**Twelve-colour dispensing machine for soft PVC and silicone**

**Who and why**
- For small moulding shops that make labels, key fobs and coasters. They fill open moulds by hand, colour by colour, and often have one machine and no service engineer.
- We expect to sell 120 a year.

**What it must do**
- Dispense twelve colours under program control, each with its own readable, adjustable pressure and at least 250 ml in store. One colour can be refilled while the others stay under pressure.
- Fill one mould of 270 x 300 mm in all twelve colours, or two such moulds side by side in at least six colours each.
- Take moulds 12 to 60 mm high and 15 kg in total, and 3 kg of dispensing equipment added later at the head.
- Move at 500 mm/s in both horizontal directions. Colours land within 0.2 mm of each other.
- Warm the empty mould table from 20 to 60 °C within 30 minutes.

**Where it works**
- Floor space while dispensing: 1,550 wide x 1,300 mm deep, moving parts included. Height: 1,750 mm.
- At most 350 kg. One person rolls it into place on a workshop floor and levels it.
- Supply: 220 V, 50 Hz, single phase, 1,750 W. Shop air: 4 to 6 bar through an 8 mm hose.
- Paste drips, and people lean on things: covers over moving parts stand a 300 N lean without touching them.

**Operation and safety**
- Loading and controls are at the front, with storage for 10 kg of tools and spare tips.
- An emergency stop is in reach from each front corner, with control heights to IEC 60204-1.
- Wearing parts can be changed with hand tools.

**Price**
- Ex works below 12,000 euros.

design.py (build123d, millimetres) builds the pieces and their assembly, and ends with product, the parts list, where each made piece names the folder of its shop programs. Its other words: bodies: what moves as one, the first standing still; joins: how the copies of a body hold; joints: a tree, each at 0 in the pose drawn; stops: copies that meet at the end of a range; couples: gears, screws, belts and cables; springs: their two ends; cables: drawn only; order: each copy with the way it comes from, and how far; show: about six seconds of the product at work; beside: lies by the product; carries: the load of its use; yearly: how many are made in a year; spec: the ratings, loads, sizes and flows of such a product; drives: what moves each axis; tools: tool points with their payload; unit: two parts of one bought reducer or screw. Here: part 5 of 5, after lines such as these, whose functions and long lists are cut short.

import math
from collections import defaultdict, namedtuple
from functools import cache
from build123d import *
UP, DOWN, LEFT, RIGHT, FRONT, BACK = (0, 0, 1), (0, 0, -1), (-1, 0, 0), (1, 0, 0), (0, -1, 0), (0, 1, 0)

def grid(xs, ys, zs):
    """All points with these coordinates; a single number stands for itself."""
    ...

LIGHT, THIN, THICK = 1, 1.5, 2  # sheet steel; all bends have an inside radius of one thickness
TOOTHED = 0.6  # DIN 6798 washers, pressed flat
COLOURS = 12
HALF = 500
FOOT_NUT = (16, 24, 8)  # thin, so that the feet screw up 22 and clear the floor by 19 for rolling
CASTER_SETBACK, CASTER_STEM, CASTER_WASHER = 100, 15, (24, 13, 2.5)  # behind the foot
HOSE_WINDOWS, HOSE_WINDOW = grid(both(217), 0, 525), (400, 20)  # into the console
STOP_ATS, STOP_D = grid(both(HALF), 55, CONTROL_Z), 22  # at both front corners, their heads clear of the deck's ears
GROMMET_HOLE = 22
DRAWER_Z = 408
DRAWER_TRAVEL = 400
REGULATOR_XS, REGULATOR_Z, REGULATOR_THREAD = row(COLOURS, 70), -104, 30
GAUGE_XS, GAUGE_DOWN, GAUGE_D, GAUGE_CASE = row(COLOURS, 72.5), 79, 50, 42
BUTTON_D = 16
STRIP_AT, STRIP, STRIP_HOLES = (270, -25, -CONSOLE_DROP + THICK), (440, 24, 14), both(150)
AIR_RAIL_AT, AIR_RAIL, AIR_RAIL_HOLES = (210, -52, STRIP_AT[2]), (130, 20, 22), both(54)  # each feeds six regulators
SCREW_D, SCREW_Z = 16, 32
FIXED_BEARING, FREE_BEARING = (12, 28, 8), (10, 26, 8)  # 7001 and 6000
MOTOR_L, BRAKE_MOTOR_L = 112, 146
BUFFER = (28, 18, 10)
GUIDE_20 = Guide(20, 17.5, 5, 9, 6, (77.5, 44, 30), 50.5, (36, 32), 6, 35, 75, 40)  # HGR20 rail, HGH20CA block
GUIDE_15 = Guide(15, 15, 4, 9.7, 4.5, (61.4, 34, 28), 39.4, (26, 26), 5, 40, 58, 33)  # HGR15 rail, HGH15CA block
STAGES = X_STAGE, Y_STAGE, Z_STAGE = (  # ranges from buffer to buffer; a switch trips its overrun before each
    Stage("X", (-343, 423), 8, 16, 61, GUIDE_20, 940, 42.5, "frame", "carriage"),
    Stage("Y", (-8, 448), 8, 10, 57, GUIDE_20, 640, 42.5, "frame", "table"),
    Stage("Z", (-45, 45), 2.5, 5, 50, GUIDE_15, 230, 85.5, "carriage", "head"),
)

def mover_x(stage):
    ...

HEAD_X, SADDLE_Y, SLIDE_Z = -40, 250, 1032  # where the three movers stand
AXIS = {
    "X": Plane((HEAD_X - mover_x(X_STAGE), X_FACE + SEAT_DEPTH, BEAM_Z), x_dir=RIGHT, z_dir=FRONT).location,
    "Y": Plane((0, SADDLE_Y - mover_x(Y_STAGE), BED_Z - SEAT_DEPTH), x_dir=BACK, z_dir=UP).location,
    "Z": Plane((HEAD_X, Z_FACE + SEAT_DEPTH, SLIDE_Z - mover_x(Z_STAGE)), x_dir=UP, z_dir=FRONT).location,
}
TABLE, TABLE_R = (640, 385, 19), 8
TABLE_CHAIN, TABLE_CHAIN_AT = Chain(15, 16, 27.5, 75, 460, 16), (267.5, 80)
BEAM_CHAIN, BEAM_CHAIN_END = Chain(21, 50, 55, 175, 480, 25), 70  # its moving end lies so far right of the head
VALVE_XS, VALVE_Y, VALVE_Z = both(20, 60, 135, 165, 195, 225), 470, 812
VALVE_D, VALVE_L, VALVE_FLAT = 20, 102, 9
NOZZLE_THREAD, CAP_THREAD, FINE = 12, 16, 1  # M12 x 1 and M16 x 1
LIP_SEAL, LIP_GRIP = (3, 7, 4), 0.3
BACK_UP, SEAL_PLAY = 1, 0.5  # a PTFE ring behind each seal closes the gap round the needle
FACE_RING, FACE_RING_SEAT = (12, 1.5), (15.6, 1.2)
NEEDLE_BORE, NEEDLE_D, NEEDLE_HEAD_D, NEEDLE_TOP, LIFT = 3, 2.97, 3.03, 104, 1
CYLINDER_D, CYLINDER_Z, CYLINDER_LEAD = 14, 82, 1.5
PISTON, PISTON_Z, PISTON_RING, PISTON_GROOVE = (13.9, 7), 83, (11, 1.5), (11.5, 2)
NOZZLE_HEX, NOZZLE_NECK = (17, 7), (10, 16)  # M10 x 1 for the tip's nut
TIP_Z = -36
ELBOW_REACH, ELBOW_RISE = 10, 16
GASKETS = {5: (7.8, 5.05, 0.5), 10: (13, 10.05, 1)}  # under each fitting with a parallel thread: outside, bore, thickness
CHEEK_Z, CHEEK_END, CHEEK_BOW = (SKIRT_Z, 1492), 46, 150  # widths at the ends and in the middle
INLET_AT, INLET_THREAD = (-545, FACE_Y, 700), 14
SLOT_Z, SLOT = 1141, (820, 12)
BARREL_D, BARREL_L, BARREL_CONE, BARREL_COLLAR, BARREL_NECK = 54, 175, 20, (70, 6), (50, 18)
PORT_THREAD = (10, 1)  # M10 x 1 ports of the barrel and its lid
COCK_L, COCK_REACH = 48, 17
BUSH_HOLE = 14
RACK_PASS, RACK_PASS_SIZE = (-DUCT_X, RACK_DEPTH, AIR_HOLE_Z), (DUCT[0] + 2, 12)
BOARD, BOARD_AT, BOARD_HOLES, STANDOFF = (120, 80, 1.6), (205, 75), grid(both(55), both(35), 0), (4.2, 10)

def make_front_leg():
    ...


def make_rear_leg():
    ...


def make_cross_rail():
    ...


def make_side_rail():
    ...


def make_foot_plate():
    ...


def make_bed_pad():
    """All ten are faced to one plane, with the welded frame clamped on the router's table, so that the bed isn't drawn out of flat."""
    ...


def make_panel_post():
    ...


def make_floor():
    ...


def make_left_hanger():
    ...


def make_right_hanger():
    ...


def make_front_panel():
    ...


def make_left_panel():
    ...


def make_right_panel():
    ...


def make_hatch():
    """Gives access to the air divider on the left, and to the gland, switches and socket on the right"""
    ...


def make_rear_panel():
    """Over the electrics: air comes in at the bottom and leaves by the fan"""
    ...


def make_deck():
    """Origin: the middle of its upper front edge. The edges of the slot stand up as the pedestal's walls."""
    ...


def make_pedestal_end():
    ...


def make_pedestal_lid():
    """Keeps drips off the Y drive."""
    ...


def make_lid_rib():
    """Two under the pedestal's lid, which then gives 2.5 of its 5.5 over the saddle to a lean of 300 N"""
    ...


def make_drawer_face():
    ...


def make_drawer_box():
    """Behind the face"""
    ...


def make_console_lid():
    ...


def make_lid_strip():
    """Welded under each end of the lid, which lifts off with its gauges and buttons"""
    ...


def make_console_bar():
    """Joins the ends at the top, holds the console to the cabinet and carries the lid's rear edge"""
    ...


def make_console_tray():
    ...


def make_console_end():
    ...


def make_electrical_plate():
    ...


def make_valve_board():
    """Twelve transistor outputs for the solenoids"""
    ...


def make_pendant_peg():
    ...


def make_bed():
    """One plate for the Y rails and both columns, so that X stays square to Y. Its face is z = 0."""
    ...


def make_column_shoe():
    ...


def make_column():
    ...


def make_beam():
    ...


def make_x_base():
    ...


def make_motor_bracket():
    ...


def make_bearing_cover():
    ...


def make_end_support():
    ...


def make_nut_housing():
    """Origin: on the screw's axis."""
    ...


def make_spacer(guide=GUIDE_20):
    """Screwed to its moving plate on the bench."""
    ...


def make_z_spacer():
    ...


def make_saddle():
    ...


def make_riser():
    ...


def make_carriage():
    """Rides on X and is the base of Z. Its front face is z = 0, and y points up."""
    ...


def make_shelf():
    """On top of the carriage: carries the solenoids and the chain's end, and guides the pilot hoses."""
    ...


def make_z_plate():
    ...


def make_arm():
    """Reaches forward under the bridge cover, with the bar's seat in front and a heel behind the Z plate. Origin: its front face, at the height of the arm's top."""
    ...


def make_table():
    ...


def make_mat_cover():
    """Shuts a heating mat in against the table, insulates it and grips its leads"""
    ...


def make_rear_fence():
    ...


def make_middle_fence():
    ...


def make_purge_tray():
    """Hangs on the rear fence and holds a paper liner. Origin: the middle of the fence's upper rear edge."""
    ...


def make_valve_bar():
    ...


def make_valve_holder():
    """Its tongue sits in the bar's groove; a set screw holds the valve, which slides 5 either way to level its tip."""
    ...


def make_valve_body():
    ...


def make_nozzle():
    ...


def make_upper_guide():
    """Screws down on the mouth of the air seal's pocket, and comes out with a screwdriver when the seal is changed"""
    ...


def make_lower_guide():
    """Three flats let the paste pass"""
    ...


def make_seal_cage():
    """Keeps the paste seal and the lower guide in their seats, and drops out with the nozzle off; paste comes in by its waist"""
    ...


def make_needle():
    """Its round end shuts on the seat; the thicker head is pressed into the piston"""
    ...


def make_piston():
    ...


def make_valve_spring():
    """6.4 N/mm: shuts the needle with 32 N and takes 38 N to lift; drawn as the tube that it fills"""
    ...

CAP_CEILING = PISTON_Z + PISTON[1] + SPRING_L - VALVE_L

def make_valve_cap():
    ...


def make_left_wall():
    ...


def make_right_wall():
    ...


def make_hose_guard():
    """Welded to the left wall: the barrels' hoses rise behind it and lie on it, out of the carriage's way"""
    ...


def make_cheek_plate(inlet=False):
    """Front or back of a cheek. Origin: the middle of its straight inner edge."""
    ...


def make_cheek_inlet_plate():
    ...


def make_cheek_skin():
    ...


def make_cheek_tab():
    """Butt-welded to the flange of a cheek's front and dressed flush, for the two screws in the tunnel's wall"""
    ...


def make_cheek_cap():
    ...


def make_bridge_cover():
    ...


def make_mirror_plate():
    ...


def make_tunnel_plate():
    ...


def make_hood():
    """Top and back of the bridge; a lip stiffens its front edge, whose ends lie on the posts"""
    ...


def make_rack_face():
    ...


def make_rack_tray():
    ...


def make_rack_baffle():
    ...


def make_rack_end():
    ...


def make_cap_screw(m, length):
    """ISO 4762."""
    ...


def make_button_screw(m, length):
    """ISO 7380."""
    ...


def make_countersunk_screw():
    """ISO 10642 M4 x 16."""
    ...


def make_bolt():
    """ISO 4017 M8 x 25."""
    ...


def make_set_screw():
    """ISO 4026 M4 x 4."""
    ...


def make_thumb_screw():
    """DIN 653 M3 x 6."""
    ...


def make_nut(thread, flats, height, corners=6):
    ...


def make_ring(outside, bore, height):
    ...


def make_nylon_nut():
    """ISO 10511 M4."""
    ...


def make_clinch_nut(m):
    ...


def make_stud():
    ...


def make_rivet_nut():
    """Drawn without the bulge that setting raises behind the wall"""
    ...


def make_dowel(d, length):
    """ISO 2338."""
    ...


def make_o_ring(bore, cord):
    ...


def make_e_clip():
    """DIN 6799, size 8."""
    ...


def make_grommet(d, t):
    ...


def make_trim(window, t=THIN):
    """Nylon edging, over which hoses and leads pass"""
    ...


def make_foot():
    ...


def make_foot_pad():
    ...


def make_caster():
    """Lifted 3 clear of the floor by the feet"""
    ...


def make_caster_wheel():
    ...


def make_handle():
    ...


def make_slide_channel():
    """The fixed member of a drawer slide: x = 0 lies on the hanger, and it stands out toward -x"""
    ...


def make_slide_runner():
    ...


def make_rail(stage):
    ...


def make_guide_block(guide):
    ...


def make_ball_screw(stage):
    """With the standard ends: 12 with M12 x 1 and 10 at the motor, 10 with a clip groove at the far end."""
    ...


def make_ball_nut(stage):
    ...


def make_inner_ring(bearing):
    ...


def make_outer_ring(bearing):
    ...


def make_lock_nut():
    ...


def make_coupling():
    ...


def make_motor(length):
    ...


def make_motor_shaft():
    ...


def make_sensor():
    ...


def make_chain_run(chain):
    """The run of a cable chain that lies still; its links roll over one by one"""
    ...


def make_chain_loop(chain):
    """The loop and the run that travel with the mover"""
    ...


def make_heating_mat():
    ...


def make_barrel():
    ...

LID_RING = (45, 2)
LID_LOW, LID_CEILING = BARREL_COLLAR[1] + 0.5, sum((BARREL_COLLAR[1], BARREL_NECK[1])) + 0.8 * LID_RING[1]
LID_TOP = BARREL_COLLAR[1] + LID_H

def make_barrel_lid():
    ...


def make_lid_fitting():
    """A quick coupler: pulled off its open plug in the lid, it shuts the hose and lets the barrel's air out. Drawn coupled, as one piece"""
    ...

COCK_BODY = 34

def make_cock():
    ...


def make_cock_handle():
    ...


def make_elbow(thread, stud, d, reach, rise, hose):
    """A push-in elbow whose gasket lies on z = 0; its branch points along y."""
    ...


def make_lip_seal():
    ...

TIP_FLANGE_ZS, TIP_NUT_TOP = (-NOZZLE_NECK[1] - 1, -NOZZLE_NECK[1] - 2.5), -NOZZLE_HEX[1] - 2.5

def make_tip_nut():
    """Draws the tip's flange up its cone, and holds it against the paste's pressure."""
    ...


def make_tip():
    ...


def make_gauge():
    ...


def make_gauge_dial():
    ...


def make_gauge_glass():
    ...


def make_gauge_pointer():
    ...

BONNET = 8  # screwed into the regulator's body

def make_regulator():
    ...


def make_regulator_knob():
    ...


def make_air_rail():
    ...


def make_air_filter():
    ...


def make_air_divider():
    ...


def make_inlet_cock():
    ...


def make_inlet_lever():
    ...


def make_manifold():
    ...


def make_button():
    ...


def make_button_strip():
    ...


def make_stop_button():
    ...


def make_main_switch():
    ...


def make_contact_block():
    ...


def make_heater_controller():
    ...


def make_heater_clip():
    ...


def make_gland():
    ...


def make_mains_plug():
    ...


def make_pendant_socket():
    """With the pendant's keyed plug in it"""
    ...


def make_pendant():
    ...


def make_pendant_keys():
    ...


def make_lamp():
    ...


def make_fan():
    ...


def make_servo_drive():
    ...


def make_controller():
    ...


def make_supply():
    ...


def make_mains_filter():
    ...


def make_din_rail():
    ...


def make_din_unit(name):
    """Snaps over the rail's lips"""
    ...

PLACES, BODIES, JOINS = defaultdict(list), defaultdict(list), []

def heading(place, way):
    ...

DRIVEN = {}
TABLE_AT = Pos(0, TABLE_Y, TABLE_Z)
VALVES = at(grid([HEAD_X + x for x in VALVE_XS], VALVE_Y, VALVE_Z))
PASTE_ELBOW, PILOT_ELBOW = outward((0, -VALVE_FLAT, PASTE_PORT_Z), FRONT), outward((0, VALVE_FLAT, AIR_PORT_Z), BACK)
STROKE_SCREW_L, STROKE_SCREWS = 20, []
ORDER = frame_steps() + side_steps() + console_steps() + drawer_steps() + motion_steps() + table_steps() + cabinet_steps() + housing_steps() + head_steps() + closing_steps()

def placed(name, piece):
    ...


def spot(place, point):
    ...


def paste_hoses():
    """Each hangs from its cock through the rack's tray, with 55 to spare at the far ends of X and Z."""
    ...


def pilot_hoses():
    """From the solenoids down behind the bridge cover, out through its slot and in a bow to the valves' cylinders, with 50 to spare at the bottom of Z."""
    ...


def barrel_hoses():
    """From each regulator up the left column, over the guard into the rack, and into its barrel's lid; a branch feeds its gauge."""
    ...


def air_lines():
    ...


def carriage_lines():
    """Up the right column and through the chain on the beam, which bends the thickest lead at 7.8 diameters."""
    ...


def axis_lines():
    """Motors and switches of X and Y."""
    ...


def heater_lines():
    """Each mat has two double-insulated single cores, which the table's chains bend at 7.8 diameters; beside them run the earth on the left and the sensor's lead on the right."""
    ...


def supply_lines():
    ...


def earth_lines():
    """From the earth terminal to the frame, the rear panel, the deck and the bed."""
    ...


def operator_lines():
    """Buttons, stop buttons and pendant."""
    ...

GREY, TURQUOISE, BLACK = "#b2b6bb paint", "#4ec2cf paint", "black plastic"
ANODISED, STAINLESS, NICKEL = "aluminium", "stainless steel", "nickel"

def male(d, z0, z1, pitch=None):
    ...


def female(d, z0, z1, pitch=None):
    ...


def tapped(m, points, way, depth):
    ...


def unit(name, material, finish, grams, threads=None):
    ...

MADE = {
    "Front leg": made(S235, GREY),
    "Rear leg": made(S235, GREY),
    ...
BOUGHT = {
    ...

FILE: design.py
    "Barrel lid": unit("screw lid for a 330 ml dispensing barrel, 6 bar", "PP", "white plastic", 40, female(BARREL_NECK[0], LID_LOW, LID_CEILING, 2) + female(10, LID_CEILING, LID_TOP, FINE)),
    "Lid ring": {"bought": "ORING 45x2", "material": "rubber FKM"},
    "Face ring": {"bought": "ORING 12x1.5", "material": "rubber FKM"},
    "Piston ring": {"bought": "ORING 11x1.5", "material": "rubber NBR"},
    "Gasket M5": unit("nylon sealing washer M5", "PA6", "white plastic", 0.02),
    "Gasket M10": unit("nylon sealing washer M10", "PA6", "white plastic", 0.06),
    "Lid fitting": unit("miniature quick coupler, self-closing socket for 6 hose on an open M10 x 1 plug", "brass", NICKEL, 14, male(10, 0, -7, FINE)),
    "Outlet cock": unit("mini ball cock M10 x 1", "brass", NICKEL, 35, male(10, 0, 6, FINE) + female(10, -COCK_BODY, 8 - COCK_BODY, FINE)),
    "Cock handle": unit("mini ball cock M10 x 1", "plastic", BLACK, 2),
    "Cock elbow": unit("swivel push-in elbow, M10 x 1 to 6 hose", "plastic", BLACK, 12, male(10, 0, -6, FINE)),
    "Paste elbow": unit("swivel push-in elbow, M5 to 6 hose", "plastic", BLACK, 5, male(5, 0, -3.4)),
    "Pilot elbow": unit("swivel push-in elbow, M5 to 4 hose", "brass", NICKEL, 5, male(5, 0, -3.4)),
    "Lip seal": unit("U-cup rod seal 3 x 7 x 4", "rubber FKM", "#5a4636 rubber", 0.2),
    "Back-up ring": unit("PTFE back-up ring 3 x 7 x 1", "PTFE", "white plastic", 0.07),
    "Tip": unit("tapered dispensing tip, Luer slip, 0.8 bore", "PP", "#b9b9b4 plastic", 0.3),
    "Tip nut": unit("retaining nut for Luer tips, M10 x 1", "stainless steel", STAINLESS, 4, female(NOZZLE_NECK[0], TIP_NUT_TOP, TIP_FLANGE_ZS[1], FINE)),
    "Gauge": unit("panel pressure gauge 50, 0 to 10 bar", "steel", "chrome", 70, male(GAUGE_CASE, 0, -26, FINE)),
    "Gauge dial": unit("panel pressure gauge 50, 0 to 10 bar", "aluminium", "white paint", 3),
    "Gauge pointer": unit("panel pressure gauge 50, 0 to 10 bar", "aluminium", "black paint", 0.2),
    "Gauge glass": unit("panel pressure gauge 50, 0 to 10 bar", "acrylic", "clear", 1.6),
    "Gauge nut": unit("ring nut M42 x 1", "plastic", BLACK, 4, female(GAUGE_CASE, 0, 5, FINE)),
    "Regulator": unit("relieving panel air regulator, 0.5 to 6 bar, locking knob, push-in ports at the back", "aluminium", "aluminium", 150, female(REGULATOR_THREAD, -THICK, -THICK - BONNET - 2, 1.5)),
    "Regulator knob": unit("relieving panel air regulator, 0.5 to 6 bar, locking knob, push-in ports at the back", "plastic", BLACK, 30, male(REGULATOR_THREAD, -THICK - BONNET, 12, 1.5)),
    "Regulator nut": unit("panel nut M30 x 1.5", "plastic", BLACK, 6, female(REGULATOR_THREAD, 0, 8, 1.5)),
    "Air rail": unit("air manifold, six 6 mm push-in outlets, 8 mm at both ends, with blanking plug", "aluminium", "aluminium", 140, tapped(4, grid(AIR_RAIL_HOLES, 0, 0), UP, 9)),
    "Air filter": unit("air filter regulator G1/4 with gauge and bracket, 10 bar", "aluminium", "aluminium", 300),
    "Air divider": unit("air distribution block with 5.5 bar relief valve", "aluminium", "aluminium", 130),
    "Inlet cock": unit("bulkhead 3/2 air shut-off cock that vents the machine, 8 hose", "brass", NICKEL, 60, male(INLET_THREAD, 0, -12, FINE)),
    "Inlet lever": unit("bulkhead 3/2 air shut-off cock that vents the machine, 8 hose", "plastic", BLACK, 4),
    "Inlet nut": unit("panel nut M14 x 1", "brass", NICKEL, 6, female(INLET_THREAD, 0, 5, FINE)),
    "Solenoid manifold": unit("manifold of twelve 3/2 solenoid valves, 24 V 1 W each", "aluminium", "#3a3d42 plastic", 650),
    "Button": unit("stainless push button 16, momentary, 1 NO and 1 NC, 24 V 2 A", "stainless steel", "chrome", 10, male(BUTTON_D, 0, -18, FINE)),
    "Button nut": unit("panel nut M16 x 1", "brass", NICKEL, 2, female(BUTTON_D, 0, 3, FINE)),
    "Button strip": unit("terminal strip with plug, 16 pairs, 24 V", "plastic", "#3f8f5a plastic", 160, tapped(4, grid(STRIP_HOLES, 0, 0), UP, 9)),
    "Stop button": unit("latching emergency stop button 22", "plastic", "#c8201a plastic", 35, male(STOP_D, 0, -14, 1.5)),
    "Stop contacts": unit("contact block, 2 NC, 24 V 3 A", "plastic", BLACK, 35, female(STOP_D, 0, -15, 1.5)),
    "Main switch": unit("rotary main switch handle 22", "plastic", "#c8201a plastic", 40, male(STOP_D, 0, -14, 1.5)),
    "Switch contacts": unit("two-pole load switch 250 V 20 A with earth terminal", "plastic", BLACK, 70, female(STOP_D, 0, -15, 1.5)),
    "Gland": unit("cable gland M20 x 1.5", "PA6", BLACK, 10, male(20, 0, -10, 1.5)),
    "Gland nut": unit("gland nut M20 x 1.5", "PA6", BLACK, 2, female(20, 0, 5, 1.5)),
    "Mains plug": unit("earthed mains plug 250 V 16 A", "plastic", BLACK, 50),
    "Pendant socket": unit("keyed panel socket and plug GX16, 8 pins", "zinc", NICKEL, 25, male(BUTTON_D, 0, -11, FINE)),
    "Pendant": unit("teach pendant with screen and keypad, 24 V 2 W", "ABS", "#e6e6e2 plastic", 330),
    "Pendant keys": unit("teach pendant with screen and keypad, 24 V 2 W", "plastic", "#6d7072 plastic", 30),
    "Lamp": unit("LED batten lamp 24 V 14 W", "PC", "white plastic", 220),
    "Fan": unit("fan 120 x 25, 24 V 3 W", "plastic", BLACK, 140),
    "Servo drive": unit("AC servo drive 220 V 400 W, 2.8 A, 8.4 A peak", "plastic", "#2c2f33 plastic", 850),
    "Controller": unit("three-axis dispensing controller, 24 V 8 W, 40 inputs, 16 outputs", "steel", "#30507a paint", 600),
    "Power supply": unit("power supply 220 V to 24 V 6.5 A, on mounting feet", "aluminium", "aluminium", 480),
    "Mains filter": unit("mains filter 250 V 16 A", "steel", NICKEL, 220),
    "DIN rail": unit("top-hat rail 35 x 7.5, 340 long", "steel", "zinc steel", 110),
    "Breaker": unit("two-pole circuit breaker C10 with 30 mA residual current trip (RCBO), 250 V", "plastic", "white plastic", 210),
    "Contactor": unit("contactor 250 V 18 A, 24 V coil, with NC mirror contact", "plastic", "#44474b plastic", 330),
    "Earth terminal": unit("earth terminal block, 4 ways, bonded by its foot", "plastic", "#6fae3a plastic", 40),
    "Safety relay": unit("two-channel safety relay 24 V, 3 NO contacts 6 A, 1 signal contact, monitored manual reset input", "plastic", "#e8c21c plastic", 180),
    "Heater fuse": unit("fuse holder with neutral link, 250 V 3.15 A", "plastic", "white plastic", 60),
    "Heater controller": unit("panel temperature controller 48 x 48 with display and on/off key, 220 V 5 A", "plastic", "#44474b plastic", 150),
    "Heater clip": unit("panel mounting clip for a 48 x 48 instrument", "plastic", "white plastic", 8),
    "Terminal block": unit("fused terminal block 24 V 6.3 A, 12 ways", "plastic", "#9a9c9e plastic", 110),
}

if __name__ == "__main__":
    assembly = Compound(children=[
        *placed("Front leg", make_front_leg()),  # Front leg
        *placed("Rear leg", make_rear_leg()),  # Rear leg
        *placed("Cross rail", make_cross_rail()),  # Cross rail
        *placed("Side rail", make_side_rail()),  # Side rail
        *placed("Foot plate", make_foot_plate()),  # Foot plate
        *placed("Bed pad", make_bed_pad()),  # Bed pad
        *placed("Panel post", make_panel_post()),  # Panel post
        *placed("Floor", make_floor()),  # Floor
        *placed("Left hanger", make_left_hanger()),  # Left hanger
        *placed("Right hanger", make_right_hanger()),  # Right hanger
        *placed("Front panel", make_front_panel()),  # Front panel
        *placed("Left panel", make_left_panel()),  # Left panel
        *placed("Right panel", make_right_panel()),  # Right panel
        *placed("Hatch", make_hatch()),  # Hatch
        *placed("Rear panel", make_rear_panel()),  # Rear panel
        *placed("Deck", make_deck()),  # Deck
        *placed("Pedestal end", make_pedestal_end()),  # Pedestal end
        *placed("Pedestal lid", make_pedestal_lid()),  # Pedestal lid
        *placed("Lid rib", make_lid_rib()),  # Lid rib
        *placed("Drawer face", make_drawer_face()),  # Drawer face
        *placed("Drawer box", make_drawer_box()),  # Drawer box
        *placed("Console lid", make_console_lid()),  # Console lid
        *placed("Console tray", make_console_tray()),  # Console tray
        *placed("Console bar", make_console_bar()),  # Console bar
        *placed("Console end", make_console_end()),  # Console end
        *placed("Lid strip", make_lid_strip()),  # Lid strip
        *placed("Electrical plate", make_electrical_plate()),  # Electrical plate
        *placed("Valve board", make_valve_board()),  # Valve board
        *placed("Pendant peg", make_pendant_peg()),  # Pendant peg
        *placed("Bed", make_bed()),  # Bed
        *placed("Column shoe", make_column_shoe()),  # Column shoe
        *placed("Column", make_column()),  # Column
        *placed("Beam", make_beam()),  # Beam
        *placed("X base", make_x_base()),  # X base
        *placed("Motor bracket", make_motor_bracket()),  # Motor bracket
        *placed("Bearing cover", make_bearing_cover()),  # Bearing cover
        *placed("End support", make_end_support()),  # End support
        *placed("Nut housing", make_nut_housing()),  # Nut housing
        *placed("Spacer", make_spacer()),  # Spacer
        *placed("Z spacer", make_z_spacer()),  # Z spacer
        *placed("Saddle", make_saddle()),  # Saddle
        *placed("Riser", make_riser()),  # Riser
        *placed("Carriage", make_carriage()),  # Carriage
        *placed("Shelf", make_shelf()),  # Shelf
        *placed("Z plate", make_z_plate()),  # Z plate
        *placed("Arm", make_arm()),  # Arm
        *placed("Table", make_table()),  # Table
        *placed("Rear fence", make_rear_fence()),  # Rear fence
        *placed("Middle fence", make_middle_fence()),  # Middle fence
        *placed("Purge tray", make_purge_tray()),  # Purge tray
        *placed("Mat cover", make_mat_cover()),  # Mat cover
        *placed("Valve bar", make_valve_bar()),  # Valve bar
        *placed("Valve holder", make_valve_holder()),  # Valve holder
        *placed("Valve body", make_valve_body()),  # Valve body
        *placed("Nozzle", make_nozzle()),  # Nozzle
        *placed("Upper guide", make_upper_guide()),  # Upper guide
        *placed("Lower guide", make_lower_guide()),  # Lower guide
        *placed("Seal cage", make_seal_cage()),  # Seal cage
        *placed("Needle", make_needle()),  # Needle
        *placed("Piston", make_piston()),  # Piston
        *placed("Valve spring", make_valve_spring()),  # Valve spring
        *placed("Valve cap", make_valve_cap()),  # Valve cap
        *placed("Left wall", make_left_wall()),  # Left wall
        *placed("Right wall", make_right_wall()),  # Right wall
        *placed("Hose guard", make_hose_guard()),  # Hose guard
        *placed("Cheek plate", make_cheek_plate()),  # Cheek plate
        *placed("Cheek inlet plate", make_cheek_inlet_plate()),  # Cheek inlet plate
        *placed("Cheek skin", make_cheek_skin()),  # Cheek skin
        *placed("Cheek cap", make_cheek_cap()),  # Cheek cap
        *placed("Cheek tab", make_cheek_tab()),  # Cheek tab
        *placed("Bridge cover", make_bridge_cover()),  # Bridge cover
        *placed("Mirror plate", make_mirror_plate()),  # Mirror plate
        *placed("Tunnel plate", make_tunnel_plate()),  # Tunnel plate
        *placed("Hood", make_hood()),  # Hood
        *placed("Rack face", make_rack_face()),  # Rack face
        *placed("Rack tray", make_rack_tray()),  # Rack tray
        *placed("Rack baffle", make_rack_baffle()),  # Rack baffle
        *placed("Rack end", make_rack_end()),  # Rack end
        *placed("Cap screw M3x8", make_cap_screw(3, 8)),  # Cap screw M3x8
        *placed("Cap screw M3x10", make_cap_screw(3, 10)),  # Cap screw M3x10
        *placed("Cap screw M3x20", make_cap_screw(3, 20)),  # Cap screw M3x20
        *placed("Cap screw M3x25", make_cap_screw(3, 25)),  # Cap screw M3x25
        *placed("Cap screw M4x8", make_cap_screw(4, 8)),  # Cap screw M4x8
        *placed("Cap screw M4x12", make_cap_screw(4, 12)),  # Cap screw M4x12
        *placed("Cap screw M4x16", make_cap_screw(4, 16)),  # Cap screw M4x16
        *placed("Cap screw M4x20", make_cap_screw(4, 20)),  # Cap screw M4x20
        *placed("Cap screw M4x25", make_cap_screw(4, 25)),  # Cap screw M4x25
        *placed("Cap screw M4x40", make_cap_screw(4, 40)),  # Cap screw M4x40
        *placed("Cap screw M5x16", make_cap_screw(5, 16)),  # Cap screw M5x16
        *placed("Cap screw M5x20", make_cap_screw(5, 20)),  # Cap screw M5x20
        *placed("Cap screw M5x35", make_cap_screw(5, 35)),  # Cap screw M5x35
        *placed("Cap screw M6x8", make_cap_screw(6, 8)),  # Cap screw M6x8
        *placed("Cap screw M6x20", make_cap_screw(6, 20)),  # Cap screw M6x20
        *placed("Cap screw M6x30", make_cap_screw(6, 30)),  # Cap screw M6x30
        *placed("Cap screw M6x45", make_cap_screw(6, 45)),  # Cap screw M6x45
        *placed("Cap screw M8x25", make_cap_screw(8, 25)),  # Cap screw M8x25
        *placed("Button screw M3x6", make_button_screw(3, 6)),  # Button screw M3x6
        *placed("Button screw M4x6", make_button_screw(4, 6)),  # Button screw M4x6
        *placed("Button screw M4x8", make_button_screw(4, 8)),  # Button screw M4x8
        *placed("Button screw M4x10", make_button_screw(4, 10)),  # Button screw M4x10
        *placed("Button screw M4x35", make_button_screw(4, 35)),  # Button screw M4x35
        *placed("Button screw M5x12", make_button_screw(5, 12)),  # Button screw M5x12
        *placed("Countersunk screw M4x16", make_countersunk_screw()),  # Countersunk screw M4x16
        *placed("Bolt M8x25", make_bolt()),  # Bolt M8x25
        *placed("Earth washer M5", make_ring(10, 5.3, TOOTHED)),  # Earth washer M5
        *placed("Earth washer M4", make_ring(8, 4.3, TOOTHED)),  # Earth washer M4
        *placed("Set screw M4x4", make_set_screw()),  # Set screw M4x4
        *placed("Thumb screw M3x6", make_thumb_screw()),  # Thumb screw M3x6
        *placed("Dowel 6x20", make_dowel(6, 20)),  # Dowel 6x20
        *placed("Dowel 6x40", make_dowel(6, 40)),  # Dowel 6x40
        *placed("Dowel 8x24", make_dowel(8, 24)),  # Dowel 8x24
        *placed("E-clip", make_e_clip()),  # E-clip
        *placed("Foot nut", make_nut(*FOOT_NUT)),  # Foot nut
        *placed("Earth nut", make_nut(5, 8, 4.7)),  # Earth nut
        *placed("Stroke nut", make_nut(5, 8, 2.5)),  # Stroke nut
        *placed("Nut M3", make_nut(3, 5.5, 2.4)),  # Nut M3
        *placed("Nut M4", make_nut(4, 7, 3.2)),  # Nut M4
        *placed("Nut M8", make_nut(8, 13, 6.8)),  # Nut M8
        *placed("Nylon nut M4", make_nylon_nut()),  # Nylon nut M4
        *placed("Clinch nut M3", make_clinch_nut(3)),  # Clinch nut M3
        *placed("Clinch nut M4", make_clinch_nut(4)),  # Clinch nut M4
        *placed("Earth stud", make_stud()),  # Earth stud
        *placed("Caster washer", make_ring(*CASTER_WASHER)),  # Caster washer
        *placed("Rivet nut M5", make_rivet_nut()),  # Rivet nut M5
        *placed("Slot trim", make_trim(SLOT)),  # Slot trim
        *placed("Window trim", make_trim(HOSE_WINDOW)),  # Window trim
        *placed("Rack trim", make_trim(RACK_PASS_SIZE, THICK)),  # Rack trim
        *placed("Standoff", make_ring(STANDOFF[0], 3, STANDOFF[1])),  # Standoff
        *placed("Grommet", make_grommet(GROMMET_HOLE, THIN)),  # Grommet
        *placed("Hose grommet", make_grommet(BUSH_HOLE, THICK)),  # Hose grommet
        *placed("Top grommet", make_grommet(BUSH_HOLE, THIN)),  # Top grommet
        *placed("Foot", make_foot()),  # Foot
        *placed("Foot pad", make_foot_pad()),  # Foot pad
        *placed("Caster", make_caster()),  # Caster
        *placed("Caster wheel", make_caster_wheel()),  # Caster wheel
        *placed("Drawer handle", make_handle()),  # Drawer handle
        *placed("Slide channel", make_slide_channel()),  # Slide channel
        *placed("Slide runner", make_slide_runner()),  # Slide runner
        *placed("X rail", make_rail(X_STAGE)),  # X rail
        *placed("Y rail", make_rail(Y_STAGE)),  # Y rail
        *placed("Z rail", make_rail(Z_STAGE)),  # Z rail
        *placed("Guide block", make_guide_block(GUIDE_20)),  # Guide block
        *placed("Z guide block", make_guide_block(GUIDE_15)),  # Z guide block
        *placed("X ball screw", make_ball_screw(X_STAGE)),  # X ball screw
        *placed("X ball nut", make_ball_nut(X_STAGE)),  # X ball nut
        *placed("Y ball screw", make_ball_screw(Y_STAGE)),  # Y ball screw
        *placed("Y ball nut", make_ball_nut(Y_STAGE)),  # Y ball nut
        *placed("Z ball screw", make_ball_screw(Z_STAGE)),  # Z ball screw
        *placed("Z ball nut", make_ball_nut(Z_STAGE)),  # Z ball nut
        *placed("Fixed bearing inner", make_inner_ring(FIXED_BEARING)),  # Fixed bearing inner
        *placed("Fixed bearing outer", make_outer_ring(FIXED_BEARING)),  # Fixed bearing outer
        *placed("Free bearing inner", make_inner_ring(FREE_BEARING)),  # Free bearing inner
        *placed("Free bearing outer", make_outer_ring(FREE_BEARING)),  # Free bearing outer
        *placed("Lock nut", make_lock_nut()),  # Lock nut
        *placed("Coupling", make_coupling()),  # Coupling
        *placed("Buffer", make_ring(*BUFFER)),  # Buffer
        *placed("Servo motor", make_motor(MOTOR_L)),  # Servo motor
        *placed("Servo shaft", make_motor_shaft()),  # Servo shaft
        *placed("Brake motor", make_motor(BRAKE_MOTOR_L)),  # Brake motor
        *placed("Brake motor shaft", make_motor_shaft()),  # Brake motor shaft
        *placed("Limit sensor", make_sensor()),  # Limit sensor
        *placed("Table chain run", make_chain_run(TABLE_CHAIN)),  # Table chain run
        *placed("Table chain loop", make_chain_loop(TABLE_CHAIN)),  # Table chain loop
        *placed("Carriage chain run", make_chain_run(BEAM_CHAIN)),  # Carriage chain run
        *placed("Carriage chain loop", make_chain_loop(BEAM_CHAIN)),  # Carriage chain loop
        *placed("Heating mat", make_heating_mat()),  # Heating mat
        *placed("Barrel", make_barrel()),  # Barrel
        *placed("Barrel lid", make_barrel_lid()),  # Barrel lid
        *placed("Lid ring", make_o_ring(*LID_RING)),  # Lid ring
        *placed("Face ring", make_o_ring(*FACE_RING)),  # Face ring
        *placed("Piston ring", make_o_ring(*PISTON_RING)),  # Piston ring
        *placed("Gasket M5", make_ring(*GASKETS[5])),  # Gasket M5
        *placed("Gasket M10", make_ring(*GASKETS[10])),  # Gasket M10
        *placed("Lid fitting", make_lid_fitting()),  # Lid fitting
        *placed("Outlet cock", make_cock()),  # Outlet cock
        *placed("Cock handle", make_cock_handle()),  # Cock handle
        *placed("Cock elbow", make_elbow(PORT_THREAD[0], 6, 15, 14, COCK_REACH, 6)),  # Cock elbow
        *placed("Paste elbow", make_elbow(5, 3.4, 10, ELBOW_REACH, ELBOW_RISE, 6)),  # Paste elbow
        *placed("Pilot elbow", make_elbow(5, 3.4, 8, ELBOW_REACH, ELBOW_RISE, 4)),  # Pilot elbow
        *placed("Lip seal", make_lip_seal()),  # Lip seal
        *placed("Back-up ring", make_ring(LIP_SEAL[1], LIP_SEAL[0] + 0.05, BACK_UP)),  # Back-up ring
        *placed("Tip", make_tip()),  # Tip
        *placed("Tip nut", make_tip_nut()),  # Tip nut
        *placed("Gauge", make_gauge()),  # Gauge
        *placed("Gauge dial", make_gauge_dial()),  # Gauge dial
        *placed("Gauge pointer", make_gauge_pointer()),  # Gauge pointer
        *placed("Gauge glass", make_gauge_glass()),  # Gauge glass
        *placed("Gauge nut", make_nut(GAUGE_CASE, 49, 5, 8)),  # Gauge nut
        *placed("Regulator", make_regulator()),  # Regulator
        *placed("Regulator knob", make_regulator_knob()),  # Regulator knob
        *placed("Regulator nut", make_nut(REGULATOR_THREAD, 40, 8, 8)),  # Regulator nut
        *placed("Air rail", make_air_rail()),  # Air rail
        *placed("Air filter", make_air_filter()),  # Air filter
        *placed("Air divider", make_air_divider()),  # Air divider
        *placed("Inlet cock", make_inlet_cock()),  # Inlet cock
        *placed("Inlet lever", make_inlet_lever()),  # Inlet lever
        *placed("Inlet nut", make_nut(INLET_THREAD, 19, 5)),  # Inlet nut
        *placed("Solenoid manifold", make_manifold()),  # Solenoid manifold
        *placed("Button", make_button()),  # Button
        *placed("Button nut", make_nut(BUTTON_D, 19, 3)),  # Button nut
        *placed("Button strip", make_button_strip()),  # Button strip
        *placed("Stop button", make_stop_button()),  # Stop button
        *placed("Stop contacts", make_contact_block()),  # Stop contacts
        *placed("Main switch", make_main_switch()),  # Main switch
        *placed("Switch contacts", make_contact_block()),  # Switch contacts

        *placed("Gland", make_gland()),  # Gland
        *placed("Gland nut", make_nut(20, 26, 5)),  # Gland nut
        *placed("Mains plug", make_mains_plug()),  # Mains plug
        *placed("Pendant socket", make_pendant_socket()),  # Pendant socket
        *placed("Pendant", make_pendant()),  # Pendant
        *placed("Pendant keys", make_pendant_keys()),  # Pendant keys
        *placed("Lamp", make_lamp()),  # Lamp
        *placed("Fan", make_fan()),  # Fan
        *placed("Servo drive", make_servo_drive()),  # Servo drive
        *placed("Controller", make_controller()),  # Controller
        *placed("Power supply", make_supply()),  # Power supply
        *placed("Mains filter", make_mains_filter()),  # Mains filter
        *placed("DIN rail", make_din_rail()),  # DIN rail
        *placed("Breaker", make_din_unit("Breaker")),  # Breaker
        *placed("Contactor", make_din_unit("Contactor")),  # Contactor
        *placed("Earth terminal", make_din_unit("Earth terminal")),  # Earth terminal
        *placed("Safety relay", make_din_unit("Safety relay")),  # Safety relay
        *placed("Heater fuse", make_din_unit("Heater fuse")),  # Heater fuse
        *placed("Heater controller", make_heater_controller()),  # Heater controller
        *placed("Heater clip", make_heater_clip()),  # Heater clip
        *placed("Terminal block", make_din_unit("Terminal block")),  # Terminal block
    ])

MOTOR_TORQUE, MOTOR_PEAK, SCREW_EFFICIENCY = 1.27, 3.8, 0.9
MOTOR_RPM = {"X": 2200, "Y": 3500, "Z": 3000}
NEEDLES = [f"needle {k + 1}" for k in range(COLOURS)]
AIR_BAR = 5
PISTON_FORCE = round(AIR_BAR / 10 * math.pi / 4 * (CYLINDER_D**2 - NEEDLE_BORE**2))


def thrust(stage, torque):
    return round(2000 * math.pi * torque * SCREW_EFFICIENCY / stage.lead)


def stage_joints(stage):
    place = AXIS[stage.name]
    axis, nut = heading(place, RIGHT), spot(place, (mover_x(stage), 0, SCREW_Z))
    return [{"name": stage.name, "type": "slide", "on": stage.base, "moves": stage.mover, "at": nut, "axis": axis, "range": stage.range},
            {"name": f"{stage.name} screw", "type": "hinge", "on": stage.base, "moves": f"{stage.name} screw", "at": spot(place, (0, 0, SCREW_Z)), "axis": axis}]


def fill(valve, x, y):
    """One valve goes down to a cavity, traces it with its needle open, and lifts."""
    return [{"move": {"X": x, "Y": y}, "seconds": 1.2}, {"move": {"Z": -38}, "seconds": 0.3}, {"move": {NEEDLES[valve]: LIFT}, "seconds": 0.1},
            *({"move": {"X": x + dx, "Y": y + dy}, "seconds": 0.2} for dx, dy in ((50, 0), (50, 50), (0, 50), (0, 0))),
            {"move": {NEEDLES[valve]: 0}, "seconds": 0.1}, {"move": {"Z": 30}, "seconds": 0.3}]


product = {
    "name": "Twelve-colour PVC dispensing machine",
    "yearly": 120,
    "pieces": {name: {"folder": name.lower().replace(" ", "_")} | piece for name, piece in MADE.items()} | BOUGHT,
    "bodies": dict(BODIES) | {"frame": []},
    "joins": JOINS,
    "joints": [*(joint for stage in STAGES for joint in stage_joints(stage)),
               *({"name": name, "type": "slide", "on": "head", "moves": name, "at": spot(valve, (0, 0, PISTON_Z)), "axis": UP, "range": [0, LIFT]} for name, valve in zip(NEEDLES, VALVES)),
               {"name": "drawer", "type": "slide", "on": "frame", "moves": "drawer", "at": [0, 0, DRAWER_Z], "axis": FRONT, "range": [0, DRAWER_TRAVEL]}],
    # The drawer's stops are inside its slides
    "stops": [*({"joint": stage.name, "at": end, "between": [DRIVEN[stage.name]["nut"], buffer]} for stage in STAGES for end, buffer in zip(stage.range, DRIVEN[stage.name]["buffers"])),
              *({"joint": name, "at": end, "between": [f"Needle-{k + 1}", stop]} for k, name in enumerate(NEEDLES) for end, stop in ((0, f"Nozzle-{k + 1}"), (LIFT, STROKE_SCREWS[k])))],
    "couples": [{"follows": f"{stage.name} screw", "drive": stage.name, "ratio": -360 / stage.lead, "between": [DRIVEN[stage.name][part] for part in ("screw", "nut")], "unit": True} for stage in STAGES],
    "springs": [{"copy": f"Valve spring-{k + 1}", "from": ["head", spot(valve, (0, 0, VALVE_L + CAP_CEILING))], "to": [name, spot(valve, (0, 0, PISTON_Z + PISTON[1]))]}
                for k, (name, valve) in enumerate(zip(NEEDLES, VALVES))],
    "drives": [*({"joint": stage.name, "by": DRIVEN[stage.name]["motor"], "rated": thrust(stage, MOTOR_TORQUE), "peak": thrust(stage, MOTOR_PEAK),
                  "speed": round(MOTOR_RPM[stage.name] * stage.lead / 60), "brake": stage is Z_STAGE} for stage in STAGES),
               # The air's force on each piston, of which the spring takes 38 N
               *({"joint": name, "by": [f"Valve body-{k + 1}", f"Piston-{k + 1}"], "rated": PISTON_FORCE, "peak": PISTON_FORCE, "speed": 100} for k, name in enumerate(NEEDLES))],
    "tools": [{"on": "Valve bar-1", "at": [HEAD_X, VALVE_Y, VALVE_Z + TIP_Z], "payload_kg": 3}, {"on": "Table-1", "at": spot(TABLE_AT, (0, TABLE[1] / 2, 0)), "payload_kg": 15}],
    "carries": [{"on": ["Table-1"], "newtons": 150}],
    # Rails and what hangs on them:
    #   220 V 50 Hz, 8 A at most: plug, gland, main switch, C10 breaker with 30 mA residual current trip, mains filter; 3 x 1.5 mm2, with the earth on a stud of its own in the electrical plate.
    #     From that plate, by the earth terminal: the frame, the bed with the bridge, the deck and the rear panel; the table has its wire from the stud, on a bare spot.
    #     Walls, hood, cheeks, rack and console hold only sheathed leads or 24 V.
    #     From the filter: the 24 V supply and the contactor.
    #     From the contactor: three servo drives (400 W, 2.8 A rated, 8.4 A peak) and, by a 3.15 A fuse, the heater controller in the right side.
    #     That switches two mats of 250 W (2.3 A) by the right mat's sensor; they bring the table from 20 to 60 C in some 20 minutes and hold it with half their power.
    #   24 V, 6.5 A, by the fused terminal block: controller with pendant, buttons and six limit sensors (0.7 A), lamp (0.6 A), fan (0.13 A), safety relay.
    #   24 V behind the safety relay: contactor coil, Z brake (0.3 A, switched by the Z drive, two cores of the Z motor's lead), valve board (12 x 42 mA).
    #     Stop loop, in series: both mushroom buttons, and the outer rear button at each end of the console's lid, by a lead of its own from each terminal strip.
    #     When it opens, the drives and heaters lose the mains, the brake falls in, the springs shut all needles, and the relay's signal contact makes the controller
    #     drop the drives' enable and end its program. Releasing a stop restarts nothing: the inner rear button on the lid's right resets the relay, through the
    #     contactor's mirror contact, and the controller then waits for homing and a start.
    #   Each motor has a lead of 4 x 0.75 mm2 (Z: 6 x 0.75) and a screened encoder lead to its own drive; each drive has a pulse, direction, enable and alarm lead to the controller.
    #   Each solenoid has one output of the valve board, by a 14-core lead through the carriage's chain. All leads in chains are of the grade for a radius of 7.5 diameters.
    #     The controller's isolated transistor outputs switch the board's own 24 V onto its inputs; a resistor at each base keeps an open input off.
    #   Air, 4 to 6 bar: venting inlet cock, filter regulator set to 5 bar, divider with relief valve; then two manifolds and twelve regulators to the barrels,
    #     and twelve solenoids to the valves. To refill one barrel, its quick coupler is pulled off the lid.
    # A pair of cores, or a lead with several, is drawn as one cable, and ring lugs and plugs on the units are left off
    "cables": paste_hoses() + pilot_hoses() + barrel_hoses() + air_lines() + carriage_lines() + axis_lines() + heater_lines() + supply_lines() + earth_lines() + operator_lines(),
    "order": ORDER,
    # The table and the valves still work in the open: the interlocked screens and door are missing, and the stop buttons don't replace them.
    # X runs 750 between its switches: all twelve valves share the middle 300 of the table, the middle four share 630, and each outer four also reach their own side.
    "show": [{"move": {"Z": 30}, "seconds": 0.3}, *fill(1, 300, 200), *fill(10, -260, 350), {"move": {"X": 0, "Y": 0, "Z": 0}, "seconds": 0.9}],
    "beside": ["Mains plug-1"],
    "spec": {"grams": 280000, "size": [2 * (HALF + CHEEK_BOW), None, None], "volts": 220, "watts": 1750, "hot": {"Heating mat-1": 60, "Heating mat-2": 60},
             "flows": [{"of": "glue", "bar": AIR_BAR, "in": spot(VALVES[0] * PASTE_ELBOW, (0, ELBOW_RISE - 2, ELBOW_REACH)), "out": spot(VALVES[0], (0, 0, TIP_Z + 1)),
                        "open": {NEEDLES[0]: LIFT}, "shut": {NEEDLES[0]: 0}, "bore": 0.8}]},
}
